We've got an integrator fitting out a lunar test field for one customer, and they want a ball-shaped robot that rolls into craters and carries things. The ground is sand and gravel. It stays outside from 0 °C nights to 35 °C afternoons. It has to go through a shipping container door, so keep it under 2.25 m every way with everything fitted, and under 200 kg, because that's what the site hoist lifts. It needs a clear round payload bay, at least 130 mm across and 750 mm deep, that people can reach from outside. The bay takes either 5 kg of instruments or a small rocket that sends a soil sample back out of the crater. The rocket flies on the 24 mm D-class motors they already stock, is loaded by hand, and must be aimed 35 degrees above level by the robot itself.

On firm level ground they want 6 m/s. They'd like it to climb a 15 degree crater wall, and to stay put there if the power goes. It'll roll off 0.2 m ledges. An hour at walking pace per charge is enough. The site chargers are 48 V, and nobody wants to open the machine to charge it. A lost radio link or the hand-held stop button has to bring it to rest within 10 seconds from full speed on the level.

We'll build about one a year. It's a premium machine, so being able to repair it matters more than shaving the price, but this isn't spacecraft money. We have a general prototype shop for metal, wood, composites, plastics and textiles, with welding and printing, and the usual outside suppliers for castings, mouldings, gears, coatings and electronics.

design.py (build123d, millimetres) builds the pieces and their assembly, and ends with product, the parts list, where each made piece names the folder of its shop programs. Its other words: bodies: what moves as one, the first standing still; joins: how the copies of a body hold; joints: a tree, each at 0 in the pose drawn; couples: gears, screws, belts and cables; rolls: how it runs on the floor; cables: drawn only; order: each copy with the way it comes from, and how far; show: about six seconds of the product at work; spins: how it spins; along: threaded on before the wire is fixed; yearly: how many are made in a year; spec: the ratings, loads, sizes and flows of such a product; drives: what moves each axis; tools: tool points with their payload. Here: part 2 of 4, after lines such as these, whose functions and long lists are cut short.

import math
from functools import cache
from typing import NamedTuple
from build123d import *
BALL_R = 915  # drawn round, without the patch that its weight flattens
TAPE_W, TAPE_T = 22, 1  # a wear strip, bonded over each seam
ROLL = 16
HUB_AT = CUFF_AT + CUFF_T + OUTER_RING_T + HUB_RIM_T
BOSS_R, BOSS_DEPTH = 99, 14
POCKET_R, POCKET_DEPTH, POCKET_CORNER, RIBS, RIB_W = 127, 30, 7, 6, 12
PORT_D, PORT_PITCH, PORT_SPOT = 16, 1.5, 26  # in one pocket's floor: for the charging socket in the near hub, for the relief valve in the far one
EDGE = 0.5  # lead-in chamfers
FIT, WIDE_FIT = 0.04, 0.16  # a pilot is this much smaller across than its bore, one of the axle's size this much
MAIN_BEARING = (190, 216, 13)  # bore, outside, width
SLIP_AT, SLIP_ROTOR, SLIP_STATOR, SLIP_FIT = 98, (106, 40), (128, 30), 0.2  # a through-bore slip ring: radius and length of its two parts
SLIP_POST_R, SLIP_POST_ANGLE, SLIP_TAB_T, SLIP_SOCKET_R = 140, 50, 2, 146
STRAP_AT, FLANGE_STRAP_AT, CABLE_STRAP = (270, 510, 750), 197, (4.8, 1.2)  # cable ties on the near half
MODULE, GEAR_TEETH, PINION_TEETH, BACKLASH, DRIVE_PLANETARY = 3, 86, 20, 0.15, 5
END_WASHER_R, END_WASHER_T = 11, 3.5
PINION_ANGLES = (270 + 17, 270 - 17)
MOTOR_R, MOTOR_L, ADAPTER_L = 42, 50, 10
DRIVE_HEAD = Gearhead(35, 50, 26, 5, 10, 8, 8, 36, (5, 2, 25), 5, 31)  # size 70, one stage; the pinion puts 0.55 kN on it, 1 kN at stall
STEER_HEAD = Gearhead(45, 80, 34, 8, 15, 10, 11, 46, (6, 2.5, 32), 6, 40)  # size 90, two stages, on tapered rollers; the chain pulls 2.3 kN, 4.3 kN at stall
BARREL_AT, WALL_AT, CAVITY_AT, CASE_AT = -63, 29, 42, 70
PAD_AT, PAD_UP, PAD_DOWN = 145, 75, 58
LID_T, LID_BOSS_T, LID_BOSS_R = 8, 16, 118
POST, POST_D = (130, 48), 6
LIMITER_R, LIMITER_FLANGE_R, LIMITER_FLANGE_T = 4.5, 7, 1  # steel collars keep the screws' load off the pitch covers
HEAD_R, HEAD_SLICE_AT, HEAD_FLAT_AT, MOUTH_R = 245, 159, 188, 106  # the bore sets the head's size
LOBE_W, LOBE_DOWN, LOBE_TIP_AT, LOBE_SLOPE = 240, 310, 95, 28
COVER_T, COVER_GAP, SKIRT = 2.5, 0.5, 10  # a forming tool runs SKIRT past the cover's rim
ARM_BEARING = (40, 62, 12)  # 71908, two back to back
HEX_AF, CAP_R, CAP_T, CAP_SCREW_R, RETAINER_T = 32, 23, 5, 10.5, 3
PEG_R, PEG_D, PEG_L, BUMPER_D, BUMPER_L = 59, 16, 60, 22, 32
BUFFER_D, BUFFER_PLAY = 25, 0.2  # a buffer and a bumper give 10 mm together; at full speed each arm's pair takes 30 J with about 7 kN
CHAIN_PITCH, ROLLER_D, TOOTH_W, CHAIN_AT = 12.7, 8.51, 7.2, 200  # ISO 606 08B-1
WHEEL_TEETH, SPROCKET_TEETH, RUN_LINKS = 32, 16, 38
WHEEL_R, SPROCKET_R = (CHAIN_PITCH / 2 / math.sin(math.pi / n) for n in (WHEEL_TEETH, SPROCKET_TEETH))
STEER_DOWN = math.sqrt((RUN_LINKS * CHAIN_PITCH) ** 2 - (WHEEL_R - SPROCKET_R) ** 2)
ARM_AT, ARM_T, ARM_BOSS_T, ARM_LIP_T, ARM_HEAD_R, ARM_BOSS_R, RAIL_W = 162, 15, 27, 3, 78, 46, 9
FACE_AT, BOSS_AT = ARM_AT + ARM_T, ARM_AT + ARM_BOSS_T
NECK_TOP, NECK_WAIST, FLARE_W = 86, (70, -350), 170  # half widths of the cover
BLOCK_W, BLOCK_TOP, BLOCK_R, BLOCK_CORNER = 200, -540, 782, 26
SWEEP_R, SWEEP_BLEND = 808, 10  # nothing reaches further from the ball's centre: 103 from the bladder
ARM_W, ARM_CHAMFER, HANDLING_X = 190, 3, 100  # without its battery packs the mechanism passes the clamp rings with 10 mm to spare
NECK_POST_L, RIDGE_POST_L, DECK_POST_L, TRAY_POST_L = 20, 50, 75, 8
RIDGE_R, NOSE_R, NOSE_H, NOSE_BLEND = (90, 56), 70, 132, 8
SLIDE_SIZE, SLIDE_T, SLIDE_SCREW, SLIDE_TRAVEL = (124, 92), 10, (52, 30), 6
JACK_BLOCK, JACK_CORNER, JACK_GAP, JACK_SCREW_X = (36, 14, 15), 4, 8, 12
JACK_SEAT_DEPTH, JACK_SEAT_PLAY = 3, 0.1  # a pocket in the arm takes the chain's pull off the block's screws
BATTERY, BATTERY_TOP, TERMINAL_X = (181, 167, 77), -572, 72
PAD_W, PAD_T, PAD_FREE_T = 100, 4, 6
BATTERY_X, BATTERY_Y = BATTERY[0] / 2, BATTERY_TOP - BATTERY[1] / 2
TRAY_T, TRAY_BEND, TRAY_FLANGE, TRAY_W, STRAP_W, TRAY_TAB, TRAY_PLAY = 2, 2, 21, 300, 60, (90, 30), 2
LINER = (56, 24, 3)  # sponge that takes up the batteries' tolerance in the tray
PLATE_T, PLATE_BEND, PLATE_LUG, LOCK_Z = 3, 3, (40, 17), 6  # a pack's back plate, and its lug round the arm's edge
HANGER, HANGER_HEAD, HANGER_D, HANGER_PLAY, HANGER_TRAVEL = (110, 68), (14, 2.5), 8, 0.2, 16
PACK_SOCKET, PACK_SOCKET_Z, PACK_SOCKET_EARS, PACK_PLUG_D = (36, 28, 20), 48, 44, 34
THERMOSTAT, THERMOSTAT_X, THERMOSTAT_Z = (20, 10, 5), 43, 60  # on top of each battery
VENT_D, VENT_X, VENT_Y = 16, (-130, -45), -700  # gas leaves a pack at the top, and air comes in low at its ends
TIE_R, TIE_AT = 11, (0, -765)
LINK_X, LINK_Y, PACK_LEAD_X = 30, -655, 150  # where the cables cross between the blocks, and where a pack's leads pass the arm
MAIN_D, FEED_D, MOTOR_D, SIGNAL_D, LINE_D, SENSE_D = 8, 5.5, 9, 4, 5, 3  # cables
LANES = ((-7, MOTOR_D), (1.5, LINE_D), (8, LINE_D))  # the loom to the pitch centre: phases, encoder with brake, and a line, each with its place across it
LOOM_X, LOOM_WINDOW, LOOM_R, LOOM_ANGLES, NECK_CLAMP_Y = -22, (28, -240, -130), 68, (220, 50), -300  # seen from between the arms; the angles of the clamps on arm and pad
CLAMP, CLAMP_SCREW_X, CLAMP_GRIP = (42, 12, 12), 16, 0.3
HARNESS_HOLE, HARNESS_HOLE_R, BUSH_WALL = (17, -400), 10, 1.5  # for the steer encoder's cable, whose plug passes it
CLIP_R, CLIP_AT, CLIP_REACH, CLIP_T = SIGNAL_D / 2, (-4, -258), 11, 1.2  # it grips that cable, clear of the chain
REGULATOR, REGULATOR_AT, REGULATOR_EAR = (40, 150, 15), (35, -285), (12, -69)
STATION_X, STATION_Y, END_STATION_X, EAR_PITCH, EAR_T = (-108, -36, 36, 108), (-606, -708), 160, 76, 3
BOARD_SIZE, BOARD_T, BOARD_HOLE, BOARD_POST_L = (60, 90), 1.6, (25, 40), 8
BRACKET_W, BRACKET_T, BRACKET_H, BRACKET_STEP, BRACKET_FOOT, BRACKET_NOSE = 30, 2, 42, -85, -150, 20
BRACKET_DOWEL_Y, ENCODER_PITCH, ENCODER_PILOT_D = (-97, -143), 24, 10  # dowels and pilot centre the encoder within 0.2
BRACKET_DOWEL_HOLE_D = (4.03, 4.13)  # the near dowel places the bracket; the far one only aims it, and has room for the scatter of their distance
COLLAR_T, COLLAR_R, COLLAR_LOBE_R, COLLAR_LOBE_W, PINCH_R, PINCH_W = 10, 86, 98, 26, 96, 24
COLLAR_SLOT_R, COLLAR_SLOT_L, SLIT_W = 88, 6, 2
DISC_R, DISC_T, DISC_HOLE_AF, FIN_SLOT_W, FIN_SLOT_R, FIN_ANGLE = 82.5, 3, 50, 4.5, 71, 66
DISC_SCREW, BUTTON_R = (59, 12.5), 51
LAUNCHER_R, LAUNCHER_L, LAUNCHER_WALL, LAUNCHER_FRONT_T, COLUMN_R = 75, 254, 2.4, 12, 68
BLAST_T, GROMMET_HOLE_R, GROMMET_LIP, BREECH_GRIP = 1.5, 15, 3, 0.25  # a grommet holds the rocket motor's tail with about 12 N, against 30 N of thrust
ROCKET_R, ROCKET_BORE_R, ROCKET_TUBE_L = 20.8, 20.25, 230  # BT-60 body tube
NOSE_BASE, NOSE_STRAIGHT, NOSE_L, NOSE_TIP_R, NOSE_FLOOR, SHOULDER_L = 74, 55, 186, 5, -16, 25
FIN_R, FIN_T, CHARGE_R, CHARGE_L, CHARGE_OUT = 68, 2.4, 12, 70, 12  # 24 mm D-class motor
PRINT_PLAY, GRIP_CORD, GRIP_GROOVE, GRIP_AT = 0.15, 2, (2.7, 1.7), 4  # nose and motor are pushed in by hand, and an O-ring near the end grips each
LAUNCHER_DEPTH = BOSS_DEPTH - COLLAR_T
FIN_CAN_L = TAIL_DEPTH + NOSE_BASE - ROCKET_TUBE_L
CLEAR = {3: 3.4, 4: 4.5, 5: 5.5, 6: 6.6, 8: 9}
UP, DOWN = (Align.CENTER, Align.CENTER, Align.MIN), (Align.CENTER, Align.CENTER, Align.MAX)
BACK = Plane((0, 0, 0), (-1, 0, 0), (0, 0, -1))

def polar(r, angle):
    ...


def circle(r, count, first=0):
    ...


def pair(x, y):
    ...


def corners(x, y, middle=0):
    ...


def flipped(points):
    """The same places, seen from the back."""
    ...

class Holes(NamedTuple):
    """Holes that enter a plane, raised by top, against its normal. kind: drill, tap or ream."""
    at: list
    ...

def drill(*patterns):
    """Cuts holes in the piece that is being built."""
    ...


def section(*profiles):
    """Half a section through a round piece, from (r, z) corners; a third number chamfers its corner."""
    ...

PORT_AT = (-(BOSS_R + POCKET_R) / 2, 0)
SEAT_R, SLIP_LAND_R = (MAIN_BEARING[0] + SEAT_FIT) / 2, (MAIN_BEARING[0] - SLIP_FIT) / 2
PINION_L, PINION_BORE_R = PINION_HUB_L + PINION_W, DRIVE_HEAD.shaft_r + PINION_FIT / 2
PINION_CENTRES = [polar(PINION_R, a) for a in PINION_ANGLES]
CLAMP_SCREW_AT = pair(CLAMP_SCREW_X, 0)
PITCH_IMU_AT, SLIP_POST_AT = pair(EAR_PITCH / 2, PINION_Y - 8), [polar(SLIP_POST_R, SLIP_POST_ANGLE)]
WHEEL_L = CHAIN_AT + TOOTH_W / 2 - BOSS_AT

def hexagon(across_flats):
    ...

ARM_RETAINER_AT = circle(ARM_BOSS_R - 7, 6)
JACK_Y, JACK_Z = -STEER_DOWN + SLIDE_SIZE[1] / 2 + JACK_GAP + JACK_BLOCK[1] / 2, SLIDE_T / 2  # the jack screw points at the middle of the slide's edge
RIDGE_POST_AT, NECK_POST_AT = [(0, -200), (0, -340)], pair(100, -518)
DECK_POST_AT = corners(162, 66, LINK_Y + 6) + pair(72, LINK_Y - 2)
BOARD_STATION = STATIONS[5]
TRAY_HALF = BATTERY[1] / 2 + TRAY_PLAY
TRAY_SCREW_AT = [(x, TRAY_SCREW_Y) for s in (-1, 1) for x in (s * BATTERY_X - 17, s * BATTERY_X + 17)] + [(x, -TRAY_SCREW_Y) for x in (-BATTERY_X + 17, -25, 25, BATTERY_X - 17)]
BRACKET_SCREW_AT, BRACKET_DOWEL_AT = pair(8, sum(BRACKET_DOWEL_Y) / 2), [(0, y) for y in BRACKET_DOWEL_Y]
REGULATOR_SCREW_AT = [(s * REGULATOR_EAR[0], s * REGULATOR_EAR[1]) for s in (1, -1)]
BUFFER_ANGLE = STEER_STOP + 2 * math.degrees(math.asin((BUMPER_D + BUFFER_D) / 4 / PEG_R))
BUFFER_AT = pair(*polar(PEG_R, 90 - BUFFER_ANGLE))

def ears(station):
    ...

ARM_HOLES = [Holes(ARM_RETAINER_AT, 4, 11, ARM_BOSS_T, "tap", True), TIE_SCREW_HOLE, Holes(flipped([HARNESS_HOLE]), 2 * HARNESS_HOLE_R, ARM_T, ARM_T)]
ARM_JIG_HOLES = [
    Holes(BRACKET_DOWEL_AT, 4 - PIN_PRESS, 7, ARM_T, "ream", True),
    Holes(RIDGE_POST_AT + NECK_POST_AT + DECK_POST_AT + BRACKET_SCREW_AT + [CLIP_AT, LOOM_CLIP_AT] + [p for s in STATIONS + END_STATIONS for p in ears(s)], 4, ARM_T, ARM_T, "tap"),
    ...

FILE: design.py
def neck_plan(inset=0, past=0):
    """The neck, from the steer axis to its flare at the block."""
    waist, top = (NECK_WAIST[0] - inset, NECK_WAIST[1]), (NECK_TOP - inset, 0)
    end = (FLARE_W - 1.6 * inset, BLOCK_TOP)
    with BuildSketch() as plan:
        with BuildLine():
            side = Line(top, waist)
            flare = TangentArc(waist, end, tangent=side % 1)
            if past:
                end = flare @ 1 + (flare % 1) * past
                Line(flare @ 1, end)
            Line(end, (0, Vector(end).Y))
            Line((0, 0), top)
            mirror(about=Plane.YZ)
        make_face()
    return plan.sketch


def block_plan(half_width):
    with BuildSketch() as plan:
        Circle(BLOCK_R)
        with Locations((0, BLOCK_TOP - BLOCK_R / 2)):
            Rectangle(2 * half_width, BLOCK_R, mode=Mode.INTERSECT)
        fillet(plan.vertices(), BLOCK_CORNER)
    return plan.sketch


def arm_outline():
    with BuildSketch() as outline:
        add(neck_plan(NECK_TOP - ARM_HEAD_R))
        Circle(ARM_HEAD_R)
        add(block_plan(ARM_W))
        fillet(outline.vertices().filter_by(lambda v: abs(v.Y - BLOCK_TOP) < 0.01 and abs(v.X) < FLARE_W - 1), 3.5)
    return outline.sketch


def arm_ribs():
    """What stands above the plate: the bearing boss, and two rails down the neck."""
    rail_top, rail_foot = (ARM_BOSS_R - 8, -14), (NECK_WAIST[0] - 20, NECK_WAIST[1] - 20)
    with BuildSketch() as ribs:
        Circle(ARM_BOSS_R)
        for s in (-1, 1):
            SlotCenterPoint((s * (rail_top[0] + rail_foot[0]) / 2, (rail_top[1] + rail_foot[1]) / 2), (s * rail_foot[0], rail_foot[1]), RAIL_W)
        fillet(ribs.vertices().filter_by(lambda v: abs(math.hypot(v.X, v.Y) - ARM_BOSS_R) < 0.01 and v.Y < -1), 7)
    return ribs.sketch


def jack_outline(play=0):
    with BuildSketch() as outline:
        RectangleRounded(JACK_BLOCK[0] + 2 * play, JACK_BLOCK[1] + 2 * play, JACK_CORNER + play)
    return outline.sketch


def jack_seat():
    return jack_outline(JACK_SEAT_PLAY).moved(Pos(0, JACK_Y, ARM_T))


def arm_windows():
    """The bumper's slot with a buffer's seat at each end, the window where the loom dips under the head's rim, and the gearhead's slot."""
    width, low, high = LOOM_WINDOW
    with BuildSketch() as windows:
        with BuildLine(mode=Mode.PRIVATE) as way:
            CenterArc((0, 0), PEG_R, 90 - BUFFER_ANGLE, 2 * BUFFER_ANGLE)
        SlotArc(way.edge(), BUMPER_D + 1)
        with Locations(*BUFFER_AT):
            Circle((BUFFER_D + BUFFER_PLAY) / 2)
        with Locations((-LOOM_X, (low + high) / 2)):
            SlotOverall(high - low, width, rotation=90)
        with Locations((0, -STEER_DOWN)):
            SlotCenterToCenter(SLIDE_TRAVEL, 2 * STEER_HEAD.r + 2, rotation=90)
    return windows.sketch


@cache
def make_arm():
    bore = ARM_BEARING[1]
    with BuildPart() as arm:
        extrude(arm_outline(), ARM_T, dir=(0, 0, 1))
        chamfer(arm.edges().group_by(Axis.Z)[-1], ARM_CHAMFER)
        extrude(arm_ribs(), ARM_BOSS_T, dir=(0, 0, 1))
        extrude(arm_windows(), ARM_T, dir=(0, 0, 1), mode=Mode.SUBTRACT)
        extrude(jack_seat(), -JACK_SEAT_DEPTH, mode=Mode.SUBTRACT)
        drill(Holes([(0, 0)], bore, ARM_BOSS_T - ARM_LIP_T, ARM_BOSS_T, countersink=bore + 2 * EDGE), Holes([(0, 0)], bore - 5, ARM_BOSS_T, ARM_BOSS_T), *ARM_HOLES, *ARM_JIG_HOLES)
    return arm.part


@cache
def make_arm_retainer():
    with BuildPart() as retainer:
        add(make_sleeve(ARM_BEARING[1] / 2 - 2.5, ARM_BOSS_R, RETAINER_T))
        drill(Holes(ARM_RETAINER_AT, CLEAR[4], RETAINER_T, RETAINER_T))
    return retainer.part


STEER_SCREW_AT = circle(STEER_HEAD.screw_r, 4, 45)
SLIDE_HOLES = [Holes(STEER_SCREW_AT, CLEAR[6], SLIDE_T, plane=BACK)]


def slide_outline():
    with BuildSketch() as outline:
        RectangleRounded(*SLIDE_SIZE, 8)
    return outline.sketch


def slide_slots():
    with BuildSketch() as slots:
        with Locations(*corners(*SLIDE_SCREW)):
            SlotCenterToCenter(SLIDE_TRAVEL, CLEAR[6], rotation=90)
    return slots.sketch


@cache
def make_gearhead_slide():
    """Carries a steer unit; the jack screw pushes it down the arm to tension the chain."""
    with BuildPart() as slide:
        extrude(slide_outline(), SLIDE_T)
        extrude(slide_slots(), SLIDE_T, mode=Mode.SUBTRACT)
        drill(Holes([(0, 0)], 2 * STEER_HEAD.pilot_r, SLIDE_T, plane=BACK), *SLIDE_HOLES)
    return slide.part


JACK_BLOCK_HOLES = [Holes(pair(JACK_SCREW_X, 0), CLEAR[5], JACK_BLOCK[2], plane=BACK)]
JACK_THREAD = [Holes([(0, JACK_SEAT_DEPTH + JACK_Z)], 6, JACK_BLOCK[1], JACK_BLOCK[1] / 2, "tap", plane=Plane((0, 0, 0), (-1, 0, 0), (0, 1, 0)))]


@cache
def make_jack_block():
    """The jack screw's nut; z = 0 is the floor of its pocket in the arm."""
    with BuildPart() as block:
        extrude(jack_outline(), JACK_BLOCK[2])
        chamfer(block.edges().group_by(Axis.Z)[0], EDGE)
        drill(*JACK_BLOCK_HOLES, *JACK_THREAD)
    return block.part


TIE_PROFILE = [(0, -ARM_AT), (TIE_R, -ARM_AT, 1), (TIE_R, ARM_AT, 1), (0, ARM_AT)]
TIE_HOLES = [Holes([(0, 0)], 8, 22, ARM_AT, "tap", True, plane=end) for end in (Plane.XY, BACK)]


@cache
def make_tie():
    with BuildPart() as tie:
        revolve(section(TIE_PROFILE), Axis.Z)
        drill(*TIE_HOLES)
    return tie.part


def bent_strip(points, t, radius):
    """The edge of a bent sheet whose middle runs through the points."""
    with BuildSketch() as edge:
        with BuildLine():
            FilletPolyline(*points, radius=radius + t / 2)
        trace(line_width=t)
    return edge.sketch


TRAY_H = PAD_T + BATTERY[2]
TRAY_END = BATTERY_X + BATTERY[0] / 2 + TRAY_PLAY
TRAY_POST_AT = corners(130, 55)
CLINCH_D, STUD_D = 7.1, 5
STRAP = Plane((BATTERY_X, TRAY_HALF + TRAY_T, PACK_SOCKET_Z), (-1, 0, 0), (0, 1, 0))
PACK_SOCKET_SCREW_AT = [(0, s * PACK_SOCKET_EARS / 2) for s in (1, -1)]
PLATE_LUG_FROM = ARM_W - PLATE_BEND - PLATE_T
PLATE_LOCK_HOLES = [Holes([(0, 0)], CLEAR[6], PLATE_T, PLATE_T, plane=Plane((ARM_W, 0, LOCK_Z - ARM_T), (0, 1, 0), (1, 0, 0)))]


def plate_plan():
    """The flat of the battery plate, with its keyholes and the notch beside its lug."""
    with BuildSketch() as plan:
        with Locations((0, -BATTERY_Y)):
            add(block_plan(BLOCK_W))
        with Locations((PLATE_LUG_FROM, 0)):
            Rectangle(BLOCK_W, PLATE_LUG[0] + 2 * PLATE_T, align=(Align.MIN, Align.CENTER), mode=Mode.SUBTRACT)
        with Locations(*corners(*HANGER)), Locations((-HANGER_TRAVEL, 0)):
            Circle(HANGER_HEAD[0] / 2 + EDGE, mode=Mode.SUBTRACT)
            SlotCenterPoint((HANGER_TRAVEL / 2 + 1, 0), (HANGER_TRAVEL + 1, 0), HANGER_D + 2 * HANGER_PLAY, mode=Mode.SUBTRACT)
        with Locations(*TRAY_SCREW_AT):
            Circle(STUD_D / 2, mode=Mode.SUBTRACT)
    return plan.sketch


@cache
def make_battery_plate():
    """The back of a pack that is closed on the bench. It hangs on four studs, slides home along the axle, and one screw through its lug locks it."""
    m = PLATE_T / 2
    lug = bent_strip([(PLATE_LUG_FROM, m), (ARM_W + m, m), (ARM_W + m, -PLATE_LUG[1])], PLATE_T, PLATE_BEND)
    with BuildPart() as plate:
        extrude(plate_plan(), PLATE_T, dir=(0, 0, 1))
        extrude(Plane.XZ * lug, PLATE_LUG[0] / 2, both=True)
        drill(*PLATE_LOCK_HOLES)
    return plate.part


@cache
def make_battery_tray():
    """Floor, front and two straps in one sheet; it squeezes two batteries against the plate."""
    m, front = TRAY_T / 2, TRAY_H + TRAY_T / 2
    hat = bent_strip([(-TRAY_HALF - TRAY_FLANGE, m), (-TRAY_HALF - m, m), (-TRAY_HALF - m, front), (TRAY_HALF + m, front), (TRAY_HALF + m, m), (TRAY_HALF + TRAY_FLANGE, m)], TRAY_T, TRAY_BEND)
    tabs = bent_strip([(-TRAY_END - m, TRAY_H - TRAY_TAB[1]), (-TRAY_END - m, front), (TRAY_END + m, front), (TRAY_END + m, TRAY_H - TRAY_TAB[1])], TRAY_T, TRAY_BEND)
    with BuildPart() as tray:
        extrude(Plane.YZ * hat, TRAY_W / 2, both=True)
        extrude(tray_notches(), TRAY_H + TRAY_T, mode=Mode.SUBTRACT)
        extrude(Plane.XZ * tabs, TRAY_TAB[0] / 2, both=True)
        drill(Holes(TRAY_SCREW_AT, CLEAR[5], TRAY_T, TRAY_T), Holes(TRAY_POST_AT, CLINCH_D, TRAY_T, TRAY_H + TRAY_T), Holes(PACK_SOCKET_SCREW_AT, STUD_D, TRAY_T, plane=STRAP))
    return tray.part


def tray_notches():
    """What is cut away beside the two straps, for the terminals, and beside the foot."""
    with BuildSketch() as notches:
        with Locations((0, TRAY_HALF - 8)):
            Rectangle(TRAY_W + 2, 50, align=(Align.CENTER, Align.MIN))
        with Locations(*pair(BATTERY_X, TRAY_HALF)):
            Rectangle(STRAP_W, 100, mode=Mode.SUBTRACT)
        with Locations((0, -TRAY_HALF + 8)):
            Rectangle(TRAY_W + 2, 50, align=(Align.CENTER, Align.MAX))
        with Locations((0, -TRAY_HALF)):
            Rectangle(2 * BATTERY_X + STRAP_W, 100, mode=Mode.SUBTRACT)
    return notches.sketch


@cache
def make_battery_pad():
    """Self-adhesive EPDM sponge between the batteries and the plate; the tray squeezes it by a third."""
    with BuildPart() as pad:
        with BuildSketch():
            RectangleRounded(TRAY_W, PAD_W, 8)
        extrude(amount=PAD_FREE_T)
    return pad.part


@cache
def make_tray_liner():
    with BuildPart() as liner:
        with BuildSketch():
            RectangleRounded(*LINER[:2], 4)
        extrude(amount=LINER[2])
    return liner.part


BRACKET_JIG_HOLES = [*[Holes([at], d, BRACKET_T, BRACKET_T, "ream") for at, d in zip(BRACKET_DOWEL_AT, BRACKET_DOWEL_HOLE_D)],
                     Holes([(0, 0)], ENCODER_PILOT_D, BRACKET_T, BRACKET_H, "ream"),
                     Holes([(0, s * ENCODER_PITCH / 2) for s in (1, -1)], CLEAR[3], BRACKET_T, BRACKET_H)]


@cache
def make_encoder_bracket():
    m = BRACKET_T / 2
    strip = bent_strip([(BRACKET_FOOT, m), (BRACKET_STEP, m), (BRACKET_STEP, BRACKET_H - m), (BRACKET_NOSE, BRACKET_H - m)], BRACKET_T, TRAY_BEND)
    with BuildPart() as bracket:
        extrude(Plane.YZ * strip, BRACKET_W / 2, both=True)
        drill(Holes(BRACKET_SCREW_AT, CLEAR[4], BRACKET_T, BRACKET_T), *BRACKET_JIG_HOLES)
    return bracket.part


@cache
def make_cable_clamp():
    """A saddle that presses the loom's three cables on the face under it."""
    with BuildPart() as clamp:
        with BuildSketch(Plane.XZ):
            RectangleRounded(CLAMP[0], CLAMP[2], 1, align=(Align.CENTER, Align.MIN))
            for x, d in LANES:
                with Locations((x, -CLAMP_GRIP)):
                    SlotOverall(2 * d, d, rotation=90, mode=Mode.SUBTRACT)
        extrude(amount=CLAMP[1] / 2, both=True)
        drill(Holes(CLAMP_SCREW_AT, CLEAR[4], CLAMP[2], CLAMP[2]))
    return clamp.part


@cache
def make_stop_board():
    """Shares out 12 V, makes 5 V for the steer encoder, joins the CAN line, and leads both stop circuits through the receiver. No two plugs are alike."""
    with BuildPart() as board:
        Box(*BOARD_SIZE, BOARD_T, align=UP)
        drill(Holes(corners(*BOARD_HOLE), 3.2, BOARD_T, BOARD_T))
    return board.part


# =============================================================== vacuum-formed covers; wall = COVER_T gives the room inside, which is the tool
def tub(plan, height, draft, radius, wall):
    """A drafted body with a rounded top, over a plan on z = 0."""
    lean = math.radians(draft)
    with BuildPart() as body:
        with BuildSketch(Plane.XY.offset(-SKIRT)):
            add(plan)
            offset(amount=SKIRT * math.tan(lean) - wall / math.cos(lean), kind=Kind.INTERSECTION)
        extrude(amount=SKIRT + height - wall, taper=draft)
        fillet(body.faces().sort_by(Axis.Z)[-1].edges(), radius - wall)
    return body.part


def ridge_plan():
    with BuildSketch() as plan:
        with BuildLine():
            lean = math.degrees(math.asin((RIDGE_R[0] - RIDGE_R[1]) / STEER_DOWN))
            tip = CenterArc((0, -STEER_DOWN), RIDGE_R[1], 180 + lean, 180 - 2 * lean)
            root = CenterArc((0, 0), RIDGE_R[0], -lean, 180 + 2 * lean)
            Line(tip @ 1, root @ 0)
            Line(root @ 1, tip @ 0)
        make_face()
    return plan.sketch


def arm_cover_body(wall=0):
    with BuildSketch() as neck:
        add(neck_plan(past=110))
        fillet(neck.vertices().filter_by(lambda v: v.Y > -1 or v.Y < BLOCK_TOP - 1), 18)
    with BuildPart() as body:
        with Locations((0, 0, -ARM_AT)):
            Sphere(HEAD_R - wall, rotation=(0, 0, 90))
        split(bisect_by=Plane.XY.offset(-SKIRT))
        add(tub(neck.sketch, ARM_T + NECK_POST_L + COVER_T, 4, 10, wall))
        add(tub(ridge_plan(), ARM_T + RIDGE_POST_L + COVER_T, 7, 22, wall))
    return body.part


ARM_COVER_HOLES = [Holes(RIDGE_POST_AT, CLEAR[4], COVER_T, ARM_T + RIDGE_POST_L + COVER_T), Holes(NECK_POST_AT, CLEAR[4], COVER_T, ARM_T + NECK_POST_L + COVER_T)]


@cache
def make_arm_cover():
    """Dome over the steer joint, neck, and the ridge over the chain."""
    with BuildPart() as cover:
        add(arm_cover_body())
        add(arm_cover_body(COVER_T), mode=Mode.SUBTRACT)
        with Locations((0, BLOCK_TOP + COVER_GAP, 0)):
            Box(2 * BLOCK_W, 2 * BLOCK_R, HEAD_R, align=(Align.CENTER, Align.MIN, Align.MIN), mode=Mode.INTERSECT)
        drill(*ARM_COVER_HOLES)
    return cover.part


BATTERY_COVER_H = TRAY_H + TRAY_POST_L + COVER_T
PACK_TOP = Plane((0, BLOCK_TOP, PACK_SOCKET_Z), (-1, 0, 0), (0, 1, 0))
BATTERY_COVER_HOLES = [Holes([(x, y + BATTERY_Y) for x, y in TRAY_POST_AT], CLEAR[4], COVER_T, BATTERY_COVER_H),
                       Holes([(-BATTERY_X, 0)], PACK_PLUG_D, 7, plane=PACK_TOP), Holes([(-x, 0) for x in VENT_X], VENT_D, 7, plane=PACK_TOP),
                       *[Holes([(0, 0)], VENT_D, 7, plane=Plane((s * BLOCK_W, VENT_Y, PACK_SOCKET_Z), (0, s, 0), (s, 0, 0))) for s in (-1, 1)]]


def battery_cover_body(wall=0):
    with BuildSketch() as panel:  # raised, to stiffen the flat
        with Locations((0, BATTERY_Y)):
            RectangleRounded(230, 160, 40)
    with BuildPart() as body:
        add(tub(block_plan(BLOCK_W), BATTERY_COVER_H, 3, 18, wall))
        with Locations((0, 0, -FACE_AT - PLATE_T)):  # the lower edge follows the ball, so that a bump meets a smooth band and no corner
            Sphere(SWEEP_R - wall, rotation=(0, 0, 90), mode=Mode.INTERSECT)
        fillet(body.faces().filter_by(GeomType.SPHERE).sort_by(SortBy.AREA)[-1].edges(), SWEEP_BLEND - wall)
        add(tub(panel.sketch, BATTERY_COVER_H + 5, 5, 12, wall))
    return body.part


@cache
def make_battery_cover():
    with BuildPart() as cover:
        add(battery_cover_body())
        add(battery_cover_body(COVER_T), mode=Mode.SUBTRACT)
        split(bisect_by=Plane.XY.offset(COVER_GAP))
        drill(*BATTERY_COVER_HOLES)
    return cover.part


DECK_COVER_H, DECK_NOSE_Y, DECK_NOSE_L = DECK_POST_L + COVER_T, -STEER_DOWN - 6, 90
LEFT, RIGHT = -1, 1


def deck_cover_holes(hand):
    """Screws; notches for the tie and the cables, which are open to the split or to the rim; an air port at the end; the switch or the lamp."""
    end, top = Plane((0, 0, 0), (0, hand, 0), (hand, 0, 0)), Plane((0, 0, 0), (-1, 0, 0), (0, 1, 0))
    return [Holes([p for p in DECK_POST_AT if hand * p[0] > 0], CLEAR[4], COVER_T, DECK_COVER_H), Holes([TIE_AT], 25, 40, DECK_COVER_H),
            Holes([(hand * LINK_X, LINK_Y), (hand * 12, LINK_Y)], 40, COVER_T, DECK_COVER_H), Holes([(hand * LINK_Y, 10)], 28, 6, ARM_W, plane=end),
            Holes([(-hand * 24, 0)], 36, 28, DECK_NOSE_Y + DECK_NOSE_L / 2 + NOSE_R, plane=top),
            *[Holes([BOARD_STATION], 25, COVER_T, DECK_COVER_H), Holes([(PACK_LEAD_X, 10)], 28, 6, BLOCK_TOP, plane=top)] * (hand == LEFT)]


def deck_cover_body(wall=0):
    with BuildSketch() as nose:
        with Locations((0, DECK_NOSE_Y)):
            SlotCenterToCenter(DECK_NOSE_L, 2 * NOSE_R, rotation=90)
    with BuildPart() as body:
        add(tub(block_plan(ARM_W - COVER_GAP), DECK_COVER_H, 3, 16, wall))
        add(tub(nose.sketch, NOSE_H, 7, 18, wall))
        fillet(body.edges(Select.NEW).filter_by(lambda e: e.center().Z > 0), NOSE_BLEND + wall)
    return body.part


def deck_cover(hand):
    """Half of the cover over the electronics and the steer motor; it slides off sideways, with the cables in place."""
    with BuildPart() as cover:
        add(deck_cover_body())
        add(deck_cover_body(COVER_T), mode=Mode.SUBTRACT)
        split(bisect_by=Plane.XY.offset(COVER_GAP))
        split(bisect_by=Plane.YZ.offset(hand * COVER_GAP), keep=Keep.TOP if hand == RIGHT else Keep.BOTTOM)
        drill(*deck_cover_holes(hand))
    return cover.part


@cache
def make_left_deck_cover():
    return deck_cover(LEFT)


@cache
def make_right_deck_cover():
    return deck_cover(RIGHT)


PITCH_COVER_H = HEAD_FLAT_AT + COVER_T
PITCH_COVER_HOLES = [Holes(corners(*POST), 2 * LIMITER_R + 0.4, COVER_T, PITCH_COVER_H)]


def pitch_cover_body(wall=0):
    slope = Plane((0, -LOBE_DOWN, LOBE_TIP_AT), (1, 0, 0), (0, *polar(1, 90 + LOBE_SLOPE))).offset(-wall)
    with BuildPart() as lobe:
        with BuildSketch(Plane.XY.offset(-SKIRT)):
            with Locations((0, -LOBE_DOWN + wall)):
                RectangleRounded(LOBE_W - 2 * wall, LOBE_DOWN - 100 - 2 * wall, 44 - wall, align=(Align.CENTER, Align.MIN))
        extrude(amount=HEAD_R, taper=4)
        split(bisect_by=slope, keep=Keep.BOTTOM)
        fillet(lobe.faces().sort_by(Axis.Z)[-1].edges(), 22 - wall)
    with BuildPart() as head:
        Sphere(HEAD_R - wall, rotation=(0, 0, 90))
        split(bisect_by=Plane.XY.offset(PITCH_COVER_H - wall), keep=Keep.BOTTOM)
        fillet(head.faces().sort_by(Axis.Z)[-1].edges(), 25 - wall)
        add(lobe.part)
        split(bisect_by=Plane.XY.offset(-SKIRT))
    return head.part

@cache
def make_pitch_cover():
    """Half of the ball-shaped head with its lobe; the arms' domes close its sides."""
    with BuildPart() as cover:
        add(pitch_cover_body())
        add(pitch_cover_body(COVER_T), mode=Mode.SUBTRACT)
        with Locations((0, 0, COVER_GAP)):
            Box(2 * HEAD_SLICE_AT, 2 * LOBE_DOWN + 20, HEAD_R, align=UP, mode=Mode.INTERSECT)
        Cylinder(MOUTH_R, HEAD_R, align=UP, mode=Mode.SUBTRACT)
        drill(*PITCH_COVER_HOLES)
    return cover.part


# =============================================================== launcher; its fins lie on the x and y axes
DISC_SCREW_AT = corners(*DISC_SCREW) + corners(*DISC_SCREW[::-1])
BUTTON_AT, COLUMN_AT = polar(BUTTON_R, -45), circle(COLUMN_R, 4, 30)
IGNITER_R, IGNITER_L, LEAD_HOLE_R, LEAD_HOLE = 12, 70, 5, polar(BUTTON_R, -135)
PINCH = Plane((0, 0, COLLAR_T / 2), (-1, 0, 0), (0, 1, 0))
PINCH_HOLES = [Holes(pair(PINCH_R, 0), CLEAR[4], (PINCH_W - SLIT_W) / 2, PINCH_W / 2, plane=PINCH)]


def collar_outline():
    with BuildSketch() as outline:
        Circle(COLLAR_R)
        with PolarLocations(COLLAR_LOBE_R - 10, RIBS, 180 / RIBS):
            Trapezoid(COLLAR_LOBE_W + 20, 20, 63, rotation=-90)
        Rectangle(2 * PINCH_R + 10, PINCH_W)
        for beside_ear, radius in ((False, 4), (True, 2.2)):
            fillet(outline.vertices().filter_by(lambda v: abs(math.hypot(v.X, v.Y) - COLLAR_R) < 0.01 and (abs(v.Y) < PINCH_W / 2 + 1) == beside_ear), radius)
        Circle(LAUNCHER_R, mode=Mode.SUBTRACT)
        split(bisect_by=Plane((0, SLIT_W / 2, 0), z_dir=(0, 1, 0)))
    return outline.sketch


def collar_slots():
    with BuildSketch() as slots:
        with PolarLocations(COLLAR_SLOT_R, RIBS // 2, 180 / RIBS, 180):
            SlotCenterToCenter(COLLAR_SLOT_L, CLEAR[4])
    return slots.sketch


@cache
def make_payload_collar():
    """Half of the clamp round the launcher, screwed to the hub's boss through slots."""
    with BuildPart() as collar:
        extrude(collar_outline(), COLLAR_T, dir=(0, 0, 1))
        extrude(collar_slots(), COLLAR_T, mode=Mode.SUBTRACT)
        drill(*PINCH_HOLES)
    return collar.part


def fin_cross(grow=0):
    with BuildSketch() as cross:
        for turn in (0, 90):
            Rectangle(2 * (FIN_SLOT_R + grow), FIN_SLOT_W + 2 * grow, rotation=turn)
    return cross.sketch


@cache
def make_launcher_disc():
    with BuildPart() as disc:
        with BuildSketch():
            Circle(DISC_R)
            RegularPolygon(DISC_HOLE_AF / 2, 8, major_radius=False, rotation=22.5, mode=Mode.SUBTRACT)
            add(fin_cross(), mode=Mode.SUBTRACT)
        extrude(amount=DISC_T)
        drill(Holes(DISC_SCREW_AT, CLEAR[4], DISC_T, DISC_T), Holes([BUTTON_AT], 13, DISC_T, DISC_T))
    return disc.part


@cache
def make_launcher_body():
    """z = 0 is its mouth. A tube round a guide for the rocket and its fins"""
    guide_r = ROCKET_R + 0.5
    with BuildPart() as body:
        with BuildSketch():
            Circle(LAUNCHER_R)
            Circle(LAUNCHER_R - LAUNCHER_WALL, mode=Mode.SUBTRACT)
            Circle(guide_r + LAUNCHER_WALL)
            add(fin_cross(LAUNCHER_WALL))
            with Locations(*flipped(COLUMN_AT)):
                Circle(6)
        extrude(amount=-LAUNCHER_L)
        Cylinder(LAUNCHER_R, LAUNCHER_FRONT_T, align=DOWN)
        Cylinder(guide_r, LAUNCHER_L, align=DOWN, mode=Mode.SUBTRACT)
        extrude(fin_cross(), -LAUNCHER_L, mode=Mode.SUBTRACT)
        drill(Holes(DISC_SCREW_AT, 5, 9), Holes(COLUMN_AT, 5, 11, LAUNCHER_L, plane=BACK))  # for M4 heat-set inserts
        drill(Holes([BUTTON_AT], 2 * IGNITER_R + 0.5, LAUNCHER_FRONT_T, counterbore=(2 * IGNITER_R + 4.5, 2)))
    return body.part


@cache
def make_blast_plate():
    """Closes the launcher; the exhaust passes its middle and leaves by the far end of the axle."""
    with BuildPart() as plate:
        add(make_sleeve(GROMMET_HOLE_R, LAUNCHER_R, BLAST_T))
        drill(Holes(COLUMN_AT, CLEAR[4], BLAST_T, BLAST_T), Holes([LEAD_HOLE], 2 * LEAD_HOLE_R, BLAST_T, BLAST_T))
    return plate.part


def ogive(wall, foot):
    r, tip = ROCKET_R - wall, NOSE_TIP_R - wall
    u, v = polar(tip, 13)
    with BuildSketch(Plane.XZ) as half:
        with BuildLine():
            Polyline((0, NOSE_L - wall), (0, foot), (r, foot), (r, NOSE_STRAIGHT))
            TangentArc((r, NOSE_STRAIGHT), (u, NOSE_L - NOSE_TIP_R + v), tangent=(0, 1))
            CenterArc((0, NOSE_L - NOSE_TIP_R), tip, 13, 77)
        make_face()
    return half.sketch


def grip_groove(r, side, end):
    """In the printed wall outside (1) or inside (-1) a mating radius; its roof slopes, so that it needs no support."""
    (width, depth), z = GRIP_GROOVE, end + GRIP_AT
    return [(r + side * u, z + v) for u, v in ((PRINT_PLAY, -width / 2), (depth, -width / 2), (depth, width / 2), (PRINT_PLAY, width / 2 + depth))]


@cache
def make_rocket_nose():
    """A closed cup for the sample, with a mouth under each of the four pods along its flanks."""
    # The sample is put in by hand
    with BuildPart() as nose:
        revolve(ogive(0, 0), Axis.Z)
        revolve(section([(0, 0), (0, -SHOULDER_L), (ROCKET_BORE_R - PRINT_PLAY, -SHOULDER_L, EDGE)], grip_groove(ROCKET_BORE_R, -1, -SHOULDER_L), [(ROCKET_BORE_R - PRINT_PLAY, 0)]), Axis.Z)
        for turn in range(45, 360, 90):
            with Locations(Rot(Z=turn) * Pos(15.5, 0, 112) * Rot(Y=-9)):
                Cylinder(4.5, 18, align=DOWN, mode=Mode.SUBTRACT)
                Cone(4.5, 2.5, 48, align=UP)
        revolve(section([(0, NOSE_FLOOR), (ROCKET_R - 2.4, NOSE_FLOOR), (ROCKET_R - 2.4, NOSE_STRAIGHT), (14, 105), (0, 122)]), Axis.Z, mode=Mode.SUBTRACT)
    return nose.part


@cache
def make_fin_can():
    """z = 0 is the rocket's tail"""
    with BuildPart() as can:
        Cylinder(ROCKET_R, FIN_CAN_L, align=UP)
        Cylinder(ROCKET_BORE_R - 0.1, FIN_CAN_L + SHOULDER_L, align=UP)
        for plane in (Plane.XZ, Plane.YZ):
            with BuildSketch(plane):
                Polygon((-FIN_R, 0), (FIN_R, 0), (FIN_R, 30), (ROCKET_R - 1, FIN_CAN_L - 10), (1 - ROCKET_R, FIN_CAN_L - 10), (-FIN_R, 30), align=None)
            extrude(amount=FIN_T / 2, both=True)
        seat, bore_r = CHARGE_L - CHARGE_OUT, CHARGE_R + PRINT_PLAY
        revolve(section([(0, 0), (bore_r, 0), *grip_groove(CHARGE_R, 1, 0), (bore_r, seat), (CHARGE_R - 1, seat + 1.2), (CHARGE_R - 1, seat + 4), (ROCKET_R - 2.4, seat + 12),
                         (ROCKET_R - 2.4, FIN_CAN_L + SHOULDER_L), (0, FIN_CAN_L + SHOULDER_L)]), Axis.Z, mode=Mode.SUBTRACT)
    return can.part


# =============================================================== bought parts
STUD_L, POST_THREAD_L, HANGER_THREAD_L = 7, 10, 11


@cache
def make_sleeve(inner, outer, length):
    with BuildPart() as sleeve:
        Cylinder(outer, length, align=UP)
        if inner:
            Cylinder(inner, length, align=UP, mode=Mode.SUBTRACT)
    return sleeve.part


@cache
def make_screw(kind, d, length):
    """ISO 4762 cap, ISO 7380 button, ISO 10642 countersunk or ISO 4026 set screw."""
    r, tip = d / 2, [(0, -length), (d / 2, -length, 0.1 * d)]
    cap_r, button_r, key = {3: (2.75, 2.85, 2.5), 4: (3.5, 3.8, 3), 5: (4.25, 4.75, 4), 6: (5, 5.25, 5), 8: (6.5, 7, 6)}[d]
    head = {"ISO4762": [(r, 0), (cap_r, 0), (cap_r, d, 0.1 * d), (0, d)],
            "ISO7380": [(r, 0), (button_r, 0), (button_r, 0.1 * d), (0.75 * d, 0.36 * d), (0.45 * d, 0.55 * d), (0, 0.55 * d)],
            "ISO10642": [(r, -0.62 * d), (1.12 * d, 0), (0, 0)],
            "ISO4026": [(r, 0), (0, 0)]}[kind]
    with BuildPart() as screw:
        revolve(section(tip, head), Axis.Z)
        with BuildSketch(Plane.XY.offset(head[-1][1])):
            RegularPolygon((key if kind == "ISO4762" else 0.5 * d if kind == "ISO4026" else 0.62 * d) / 2, 6, major_radius=False)
        extrude(amount=-0.4 * d, mode=Mode.SUBTRACT)
    return screw.part


@cache
def make_dowel(d, length):
    with BuildPart() as dowel:
        revolve(section([(0, 0), (d / 2, 0, 0.1 * d), (d / 2, length, 0.1 * d), (0, length)]), Axis.Z)
    return dowel.part


@cache
def make_nut(d):
    """ISO 10511, with a nylon ring."""
    across, hexagon_h, height = {4: (7, 3.2, 5), 5: (8, 4.7, 6.2)}[d]
    with BuildPart() as nut:
        extrude(hexagon(across), hexagon_h)
        Cylinder(0.45 * across, height, align=UP)
        drill(Holes([(0, 0)], d, height, height))
    return nut.part


@cache
def make_hanger_stud():
    """A shoulder screw with a low head; z = 0 is the foot of its shoulder."""
    (head_d, head_h), shoulder = HANGER_HEAD, PLATE_T + HANGER_PLAY
    with BuildPart() as stud:
        revolve(section([(0, -HANGER_THREAD_L), (3, -HANGER_THREAD_L, 0.6), (3, 0), (HANGER_D / 2, 0), (HANGER_D / 2, shoulder), (head_d / 2, shoulder, EDGE),
                         (head_d / 2, shoulder + head_h, 1), (0, shoulder + head_h)]), Axis.Z)
        extrude(hexagon(4).moved(Pos(Z=shoulder + head_h)), -3, mode=Mode.SUBTRACT)
    return stud.part


@cache
def make_o_ring(bore, cord):
    with BuildPart() as ring:
        Torus((bore + cord) / 2, cord / 2)
    return ring.part


@cache
def make_insert():
    with BuildPart() as insert:
        Cylinder(2.5, 6, align=DOWN)
        drill(Holes([(0, 0)], 4, 6))
    return insert.part


@cache
def make_post(d, length):
    """A hexagon spacer with a stud below and a tapped hole above."""
    with BuildPart() as post:
        extrude(hexagon({3: 5.5, 4: 7, 6: 10}[d]), length)
        Cylinder(d / 2, STUD_L, align=DOWN)
        drill(Holes([(0, 0)], d, min(POST_THREAD_L, length - 1), length))
    return post.part


def make_inner_race(bearing):
    return make_sleeve(bearing[0] / 2, bearing[0] / 2 + 4, bearing[2])


@cache
def make_outer_race(bearing):
    """With its balls and seals."""
    bore, outside, width = bearing
    lip, inside = outside / 2 - 4, bore / 2 + 4.1
    with BuildPart() as race:
        revolve(section([(outside / 2, 0, 0.3), (outside / 2, width, 0.3), (lip, width), (lip, width - 0.6), (inside, width - 0.6), (inside, 0.6), (lip, 0.6), (lip, 0)]), Axis.Z)
    return race.part


@cache
def make_gearhead(head):
    """z = 0 is its mounting face."""
    with BuildPart() as case:
        revolve(section([(head.collar_r + 0.1, head.pilot_l), (head.pilot_r - 0.01, head.pilot_l, EDGE), (head.pilot_r - 0.01, 0), (head.r, 0, EDGE), (head.r, -head.length), (MOTOR_R, -head.length, EDGE),
                         (MOTOR_R, -head.length - ADAPTER_L), (head.collar_r + 0.1, -head.length - ADAPTER_L)]), Axis.Z)
        drill(Holes(circle(head.screw_r, 4, 45), head.screw, 12))
    return case.part


@cache
def make_gearhead_shaft(head):
    width, proud, length = head.key
    with BuildPart() as shaft:
        revolve(section([(0, -20), (head.collar_r, -20), (head.collar_r, head.collar_l), (head.shaft_r, head.collar_l), (head.shaft_r, head.shaft_l, EDGE), (0, head.shaft_l)]), Axis.Z)
        with BuildSketch(Plane.YZ):
            with Locations((0, (head.collar_l + head.shaft_l) / 2)):
                SlotOverall(length, width - 0.03, rotation=90)
        extrude(amount=head.shaft_r + proud)
        drill(Holes([(0, 0)], head.screw, 14, head.shaft_l))
    return shaft.part


PLUG_H = 15  # a lead's plug stands this far out of its socket
PLUG_Z, PLUG_X = -34, MOTOR_R + 8 + PLUG_H


@cache
def make_motor(brake_l=0):
    """Case, stator, brake if it has one, encoder and the socket for both leads, with their plug in it; z = 0 is its flange."""
    brake = [(MOTOR_R - 4, -42), (MOTOR_R, -42, EDGE), (MOTOR_R, -40 - brake_l, EDGE), (MOTOR_R - 4, -40 - brake_l)] if brake_l else []
    with BuildPart() as motor:
        revolve(section([(5.1, 0), (MOTOR_R, 0, EDGE), (MOTOR_R, -40, EDGE), (MOTOR_R - 4, -40)], brake,
                        [(MOTOR_R - 4, -MOTOR_L - brake_l, 3), (0, -MOTOR_L - brake_l), (0, -42 - brake_l), (5.1, -42 - brake_l), (5.1, -35), (25.5, -35), (25.5, -7), (5.1, -7)]), Axis.Z)
        with Locations((MOTOR_R, 0, PLUG_Z)):
            Box(16, 28, 14)
            Box(PLUG_X - MOTOR_R, 25, 12, align=(Align.MIN, Align.CENTER, Align.CENTER))
    return motor.part


@cache
def make_rotor(head, brake_l=0):
    """With the shaft that carries the gearhead's sun."""
    with BuildPart() as rotor:
        reach = head.length + ADAPTER_L - 20.5
        revolve(section([(0, reach), (5, reach), (5, -7.3), (25, -7.3), (25, -34.7), (5, -34.7), (5, -41 - brake_l), (0, -41 - brake_l)]), Axis.Z)
    return rotor.part


@cache
def make_chain():
    """100 links of 08B-1 with straight plates, closed by a connecting link whose clip faces outward."""
    top = [polar(WHEEL_R, 360 * k / WHEEL_TEETH) for k in range(WHEEL_TEETH // 2 + 1)]
    foot = [(x, y - STEER_DOWN) for x, y in (polar(SPROCKET_R, 180 + 360 * k / SPROCKET_TEETH) for k in range(SPROCKET_TEETH // 2 + 1))]
    run = lambda a, b: [(a[0] + (b[0] - a[0]) * k / RUN_LINKS, a[1] + (b[1] - a[1]) * k / RUN_LINKS) for k in range(1, RUN_LINKS)]
    pins = top + run(top[-1], foot[0]) + foot + run(foot[-1], top[0])
    links = [Pos((a[0] + b[0]) / 2, (a[1] + b[1]) / 2) * Rot(Z=math.degrees(math.atan2(b[1] - a[1], b[0] - a[0]))) for a, b in zip(pins, pins[1:] + pins[:1])]
    with BuildPart() as chain:
        with Locations(*pins):
            Cylinder(ROLLER_D / 2, 7.8)
        for plates, z, height in ((links[::2], 3.9, 11.8), (links[1::2], 5.5, 10.6)):
            with BuildSketch(Plane.XY.offset(z), Plane.XY.offset(-z - 1.6)):
                with Locations(*plates):
                    SlotCenterToCenter(CHAIN_PITCH, height)
            extrude(amount=1.6)
    return chain.part


TERMINAL_Z, TERMINAL_H, TERMINAL_DEPTH, LINK_T = 22, 3, 11, 1
TERMINALS = Plane((0, BATTERY[1] / 2 + TERMINAL_H, TERMINAL_Z), (-1, 0, 0), (0, 1, 0))
LINK_SCREW_AT, LUG_AT = pair(BATTERY_X - TERMINAL_X, 0), BATTERY_X + TERMINAL_X
LUG_D, LUG_HOLE, LUG_T, LUG_REACH, LUG_BORE, LUG_BARREL_L, LUG_AXIS = 11, 5.3, 1.2, 20, 5.8, 10, 4.3  # DIN 46234 5-16


@cache
def make_battery():
    """12 V 21 Ah with M5 terminals; z = 0 is the side on the pad."""
    with BuildPart() as battery:
        Box(*BATTERY, align=UP)
        fillet(battery.edges(), 3)
        with Locations(TERMINALS), Locations(*pair(TERMINAL_X, 0)):
            Cylinder(6, TERMINAL_H, align=DOWN)
        drill(Holes(pair(TERMINAL_X, 0), 5, TERMINAL_DEPTH, plane=TERMINALS))
    return battery.part


@cache
def make_pack_fuse():
    """The link between a pack's two batteries."""
    with BuildPart() as fuse:
        with BuildSketch():
            SlotCenterToCenter(2 * LINK_SCREW_AT[1][0], 12)
        extrude(amount=LINK_T)
        Box(16, 12, 7, align=UP)
        drill(Holes(LINK_SCREW_AT, CLEAR[5], LINK_T, LINK_T))
    return fuse.part


@cache
def make_terminal_lug():
    """Crimped on a pack's lead; z = 0 is the face on the battery's outer terminal."""
    with BuildPart() as lug:
        with BuildSketch():
            Circle(LUG_D / 2)
            Rectangle(LUG_REACH, LUG_BORE, align=(Align.MIN, Align.CENTER))
        extrude(amount=LUG_T)
        with BuildSketch(Plane.YZ.offset(LUG_REACH)):
            with Locations((0, LUG_AXIS)):
                Circle(LUG_BORE / 2 + LUG_T)
                Circle(LUG_BORE / 2, mode=Mode.SUBTRACT)
        extrude(amount=-LUG_BARREL_L)
        drill(Holes([(0, 0)], LUG_HOLE, LUG_T, LUG_T))
    return lug.part


@cache
def make_thermostat():
    with BuildPart() as thermostat:
        Box(*THERMOSTAT, align=UP)
        chamfer(thermostat.edges().group_by(Axis.Z)[-1], 1)
    return thermostat.part


@cache
def make_battery_socket():
    """Two shrouded poles and the thermostats' two contacts in a keyed mouth, on a foot with ears."""
    with BuildPart() as socket:
        with BuildSketch():
            RectangleRounded(24, PACK_SOCKET_EARS + 12, 5)
        extrude(amount=EAR_T)
        Box(*PACK_SOCKET, align=UP)
        with BuildSketch(Plane.XY.offset(PACK_SOCKET[2])):
            Trapezoid(28, 14, 75)
        extrude(amount=-14, mode=Mode.SUBTRACT)
        drill(Holes(PACK_SOCKET_SCREW_AT, CLEAR[5], EAR_T, EAR_T))
    return socket.part


SOCKET_Y, SOCKET_H, REGULATOR_PLUG = 20, 5, (-6, -REGULATOR[1] / 2, 8)


@cache
def make_unit(width, length, height, fins=0, knob=0, stations=1):
    """A cased electrical unit on a foot with ears, with a keyed socket at each end of its top and the leads' plugs in them."""
    span = (STATION_X[1] - STATION_X[0]) * (stations - 1)
    with BuildPart() as unit:
        with BuildSketch():
            RectangleRounded(width, EAR_PITCH + 12, 5)
        extrude(amount=EAR_T)
        with BuildSketch():
            RectangleRounded(width - 2, length, 4)
        extrude(amount=height)
        chamfer(unit.faces().sort_by(Axis.Z)[-1].edges(), 1.5)
        with Locations((0, SOCKET_Y, height), (0, -SOCKET_Y, height)):
            Box(width - 10, 13, SOCKET_H, align=UP)
            Box(width - 12, 11, SOCKET_H + PLUG_H, align=UP)
        if fins:
            with Locations((0, 0, height)), GridLocations((width - 12) / (fins - 1), 0, fins, 1):
                Box(2, 2 * SOCKET_Y - 16, 4, align=UP)
        if knob:
            Cylinder(10, knob, align=UP)
        drill(Holes([p for x in sorted({-span / 2, span / 2}) for p in ears((x, 0))], CLEAR[4], EAR_T, EAR_T))
    return unit.part


@cache
def make_shunt_regulator():
    """Switch and resistor in one flat case, which lies on the arm as its heat sink."""
    width, length, height = REGULATOR
    with BuildPart() as regulator:
        with BuildSketch():
            RectangleRounded(width, length, 4)
        extrude(amount=EAR_T)
        Box(width, length - 26, height, align=UP)
        chamfer(regulator.faces().sort_by(Axis.Z)[-1].edges(), 1.5)
        with Locations(REGULATOR_PLUG):
            Box(14, PLUG_H, 10, align=(Align.CENTER, Align.MIN, Align.CENTER))
        drill(Holes(REGULATOR_SCREW_AT, CLEAR[4], EAR_T, EAR_T))
    return regulator.part


SLIP_BORE_R, SLIP_SCREW_Z = MAIN_BEARING[0] / 2, (SLIP_ROTOR[1] + SLIP_STATOR[1]) / 2
SLIP_SCREWS = [Plane((0, 0, SLIP_SCREW_Z), (0, 0, 1), (x, y, 0)) for x, y in circle(1, 3)]


@cache
def make_slip_ring_rotor():
    """Its collar has three set screws."""
    with BuildPart() as rotor:
        add(make_sleeve(SLIP_BORE_R, *SLIP_ROTOR))
        drill(*[Holes([(0, 0)], 5, SLIP_ROTOR[0] - SLIP_LAND_R, SLIP_ROTOR[0], plane=plane) for plane in SLIP_SCREWS])
    return rotor.part


@cache
def make_slip_ring_stator():
    """With its bearings and brushes, the tab that keeps it from turning, and its socket and plug."""
    r, length = SLIP_STATOR
    with BuildPart() as stator:
        add(make_sleeve(SLIP_ROTOR[0] + 0.1, r, length))
        with BuildSketch():
            SlotCenterPoint(((r + SLIP_POST_R) / 2, 0), (SLIP_POST_R, 0), 14)
        extrude(amount=SLIP_TAB_T)
        with Locations((-SLIP_SOCKET_R, 0, length / 2)):
            Box(SLIP_SOCKET_R - r + 1, 16, 16, align=(Align.MIN, Align.CENTER, Align.CENTER))
        drill(Holes([(SLIP_POST_R, 0)], CLEAR[4], SLIP_TAB_T, SLIP_TAB_T))
    return stator.part


@cache
def make_cable_tie(r):
    """Round the axle and the line that lies on it."""
    line_r, (width, t) = LINE_D / 2, CABLE_STRAP
    angle = 180 - math.degrees(math.acos((r - line_r) / (r + line_r)))
    with BuildPart() as tie:
        with BuildSketch():
            for grow, mode in ((t, Mode.ADD), (0, Mode.SUBTRACT)):
                (x, y), (u, v) = polar(r + grow, angle), polar(line_r + grow, angle)
                Circle(r + grow, mode=mode)
                Polygon((x, y), (u - r - line_r, v), (u - r - line_r, -v), (x, -y), align=None, mode=mode)
                with Locations((-r - line_r, 0)):
                    Circle(line_r + grow, mode=mode)
        extrude(amount=width / 2, both=True)
    return tie.part


PORT_THREAD_L, PORT_HEX_H, PORT_NOSE_H, PORT_TAIL_L, RELIEF_BORE = 7, 5, 12, 24, 10


def port_fitting(nose_r):
    """A body for the hub's port; z = 0 is the face of its sealing ring."""
    with BuildPart() as fitting:
        extrude(hexagon(19), PORT_HEX_H)
        revolve(section([(0, -PORT_THREAD_L), (PORT_D / 2, -PORT_THREAD_L, 1), (PORT_D / 2, 0), (11.5, 0), (11.5, 1.5), (nose_r, 1.5), (nose_r, PORT_NOSE_H, EDGE), (0, PORT_NOSE_H)]), Axis.Z)
    return fitting.part


@cache
def make_relief_valve():
    """Its poppet and spring are left out"""
    with BuildPart() as valve:
        add(port_fitting(9))
        drill(Holes([(0, 0)], RELIEF_BORE, PORT_NOSE_H + PORT_THREAD_L, PORT_NOSE_H))
    return valve.part


@cache
def make_charging_socket():
    """Potted, so that it holds the air with its cap off; the line's plug sits on its tail."""
    with BuildPart() as socket:
        add(port_fitting(PORT_D / 2))
        Cylinder(6.5, PORT_TAIL_L, align=DOWN)
        drill(Holes([(0, 0)], 11, 9, PORT_NOSE_H))
    return socket.part


@cache
def make_run_plug():
    """The socket's screw cap, whose insert bridges the two run poles."""
    depth = PORT_NOSE_H - PORT_HEX_H - 1
    with BuildPart() as plug:
        revolve(section([(0, 3), (10, 3, 1), (10, -depth), (PORT_D / 2, -depth), (PORT_D / 2, 0), (5.3, 0), (5.3, -8), (0, -8)]), Axis.Z)
    return plug.part


ENCODER_T = 7


@cache
def make_encoder():
    """Hangs under its bracket by a spigot, over the magnet."""
    with BuildPart() as encoder:
        with BuildSketch():
            RectangleRounded(22, ENCODER_PITCH + 10, 4)
        extrude(amount=-ENCODER_T)
        Cylinder((ENCODER_PILOT_D - FIT) / 2, BRACKET_T, align=UP)
        drill(Holes([(0, s * ENCODER_PITCH / 2) for s in (1, -1)], 3, ENCODER_T - 1))
    return encoder.part


@cache
def make_valve():
    with BuildPart() as valve:
        extrude(hexagon(13), 4)
        revolve(section([(1.5, -8), (5, -8), (5, 0), (3.85, 0), (3.85, 14, EDGE), (2.5, 14), (2.5, 10), (1.5, 10)]), Axis.Z)
    return valve.part


@cache
def make_grommet(hole_r, bore_r):
    with BuildPart() as grommet:
        revolve(section([(bore_r, -GROMMET_LIP, 1), (hole_r + 1, -GROMMET_LIP, 1), (hole_r + 1, 0), (hole_r, 0), (hole_r, BLAST_T),
                         (hole_r + 3, BLAST_T), (hole_r + 3, BLAST_T + GROMMET_LIP, 1), (bore_r, BLAST_T + GROMMET_LIP, 1)]), Axis.Z)
    return grommet.part


@cache
def make_cable_bush(hole_r):
    """Lines a hole in the arm; z = 0 is the underside of its flange."""
    with BuildPart() as bush:
        revolve(section([(hole_r - BUSH_WALL, BUSH_WALL, EDGE), (hole_r + 2, BUSH_WALL), (hole_r + 2, 0), (hole_r + 0.2, 0), (hole_r + 0.2, -ARM_T, EDGE), (hole_r - BUSH_WALL, -ARM_T)]), Axis.Z)
    return bush.part


@cache
def make_cable_clip(r):
    """A P-clip; z = 0 is the underside of its tab, at the screw."""
    with BuildPart() as clip:
        with BuildSketch(Plane.XZ):
            with Locations((r + CLIP_REACH, r + CLIP_T)):
                Circle(r + CLIP_T)
            Polygon((-5, 0), (r + CLIP_REACH, 0), (r + CLIP_REACH, 2 * CLIP_T), (-5, 2 * CLIP_T), align=None)
            with Locations((r + CLIP_REACH, r + CLIP_T)):
                Circle(r, mode=Mode.SUBTRACT)
        extrude(amount=5, both=True)
        drill(Holes([(0, 0)], CLEAR[4], 2 * CLIP_T, 2 * CLIP_T))
    return clip.part


@cache
def make_limiter():
    """z = 0 is the underside of its flange."""
    with BuildPart() as limiter:
        Cylinder(LIMITER_FLANGE_R, LIMITER_FLANGE_T, align=UP)
        Cylinder(LIMITER_R, COVER_T, align=DOWN)
        drill(Holes([(0, 0)], 6.4, LIMITER_FLANGE_T + COVER_T, LIMITER_FLANGE_T))
    return limiter.part


@cache
def make_end_washer():
    with BuildPart() as washer:
        Cylinder(END_WASHER_R, END_WASHER_T, align=UP)
        drill(Holes([(0, 0)], CLEAR[5], END_WASHER_T, END_WASHER_T, countersink=11.2))
    return washer.part


@cache
def make_igniter():
    """Radio firing unit with its own cell; its arming button shows through the disc."""
    with BuildPart() as igniter:
        revolve(section([(0, DISC_T + 1), (4, DISC_T + 1), (4, DISC_T), (6.2, DISC_T), (6.2, 0), (IGNITER_R + 2, 0), (IGNITER_R + 2, -2), (IGNITER_R, -2), (IGNITER_R, -IGNITER_L, 1), (0, -IGNITER_L)]), Axis.Z)
    return igniter.part


# =============================================================== places
CENTRE_Z = math.hypot(BALL_R + TAPE_T, TAPE_W / 2)
CENTRE, FLIP, HALF_TURN = Pos(0, 0, CENTRE_Z), Rot(Y=180), Rot(Z=180)
PITCH = CENTRE * Location(Plane.YZ)
ENDS = [PITCH * Rot(Z=ROLL), PITCH * Rot(Z=ROLL) * FLIP]
HUBS = [end * Pos(Z=HUB_AT) for end in ENDS]
SIDES = [CENTRE * turn * Location(Plane((0, 0, 0), (-1, 0, 0), (0, 1, 0))) for turn in (Rot(), HALF_TURN)]
ARMS = [side * Pos(Z=ARM_AT) for side in SIDES]
FACES = [side * Pos(Z=FACE_AT) for side in SIDES]
DECKS = [arm * FLIP for arm in ARMS]
TRUNNIONS = [side * Pos(Z=PAD_AT) for side in SIDES]
PACKS = [face * Pos(Z=PLATE_T) for face in FACES]
PLATES, TRAYS = ([frame * Pos(0, BATTERY_Y) for frame in frames] for frames in (FACES, PACKS))
STRAPS, LINKS = ([tray * at for tray in TRAYS] for at in (Location(STRAP), Pos(Z=PAD_T) * Location(TERMINALS)))
LUGS = [link * turn * Pos(-LUG_AT, 0) for link in LINKS for turn in (Rot(), HALF_TURN)]
LINERS = [Plane((x, s * TRAY_HALF, TRAY_H / 2), (1, 0, 0), (0, -s, 0)) for s in (-1, 1) for x in (-BATTERY_X, BATTERY_X)]
LINERS += [Plane((s * TRAY_END, 0, TRAY_H - TRAY_TAB[1] / 2 - 1), (0, 1, 0), (-s, 0, 0)) for s in (-1, 1)]
LAUNCHER = HUBS[1] * Pos(Z=-LAUNCHER_DEPTH) * Rot(Z=FIN_ANGLE)
COLLAR = HUBS[1] * Pos(Z=-BOSS_DEPTH)
PORTS = [hub * Pos(*PORT_AT, -POCKET_DEPTH) for hub in HUBS]
SLIP_ROTOR_AT, SLIP_STATOR_AT = ENDS[0] * Pos(Z=SLIP_AT), PITCH * Pos(Z=SLIP_AT) * Rot(Z=SLIP_POST_ANGLE)
ROCKET = HUBS[1] * Rot(Z=FIN_ANGLE)
DRIVE_UNITS = [PITCH * Pos(x, y, WALL_AT) for x, y in PINION_CENTRES]
STEER_UNITS = [face * Pos(0, -STEER_DOWN) for face in FACES]
DRIVE_MOTORS = [unit * Pos(Z=-DRIVE_HEAD.length - ADAPTER_L) * turn for unit, turn in zip(DRIVE_UNITS, (Rot(), HALF_TURN))]
STEER_MOTORS = [unit * Pos(Z=-STEER_HEAD.length - ADAPTER_L) * Rot(Z=-90) for unit in STEER_UNITS]
PINION_TURNS = [Rot(Z=a + 180 + 360 / PINION_TEETH * ((a - ROLL) * GEAR_TEETH / 360 % 1 - 0.5)) for a in PINION_ANGLES]
PINIONS = [unit * turn for unit, turn in zip(DRIVE_UNITS, PINION_TURNS)]
PITCH_IMU = PITCH * Pos(0, PITCH_IMU_AT[0][1], CASE_AT + LID_T) * Rot(Z=90)
COMPUTER = DECKS[0] * Pos(0, STATION_Y[0])
BOARD = DECKS[0] * Pos(*BOARD_STATION, BOARD_POST_L)
BLAST = LAUNCHER * Pos(Z=-LAUNCHER_L) * FLIP
WHEEL_TOP = BOSS_AT + WHEEL_L
PINION_TOP, SLIP_POST_L = DRIVE_HEAD.collar_l + PINION_L, SLIP_AT - CASE_AT - LID_T
PITCH_POST_L = (HEAD_FLAT_AT - CASE_AT - LID_T, HEAD_FLAT_AT + BARREL_AT)


def on(frames, points=((0, 0),), z=0, turn=Rot()):
    return [frame * Pos(x, y, z) * turn for frame in frames for x, y in points]
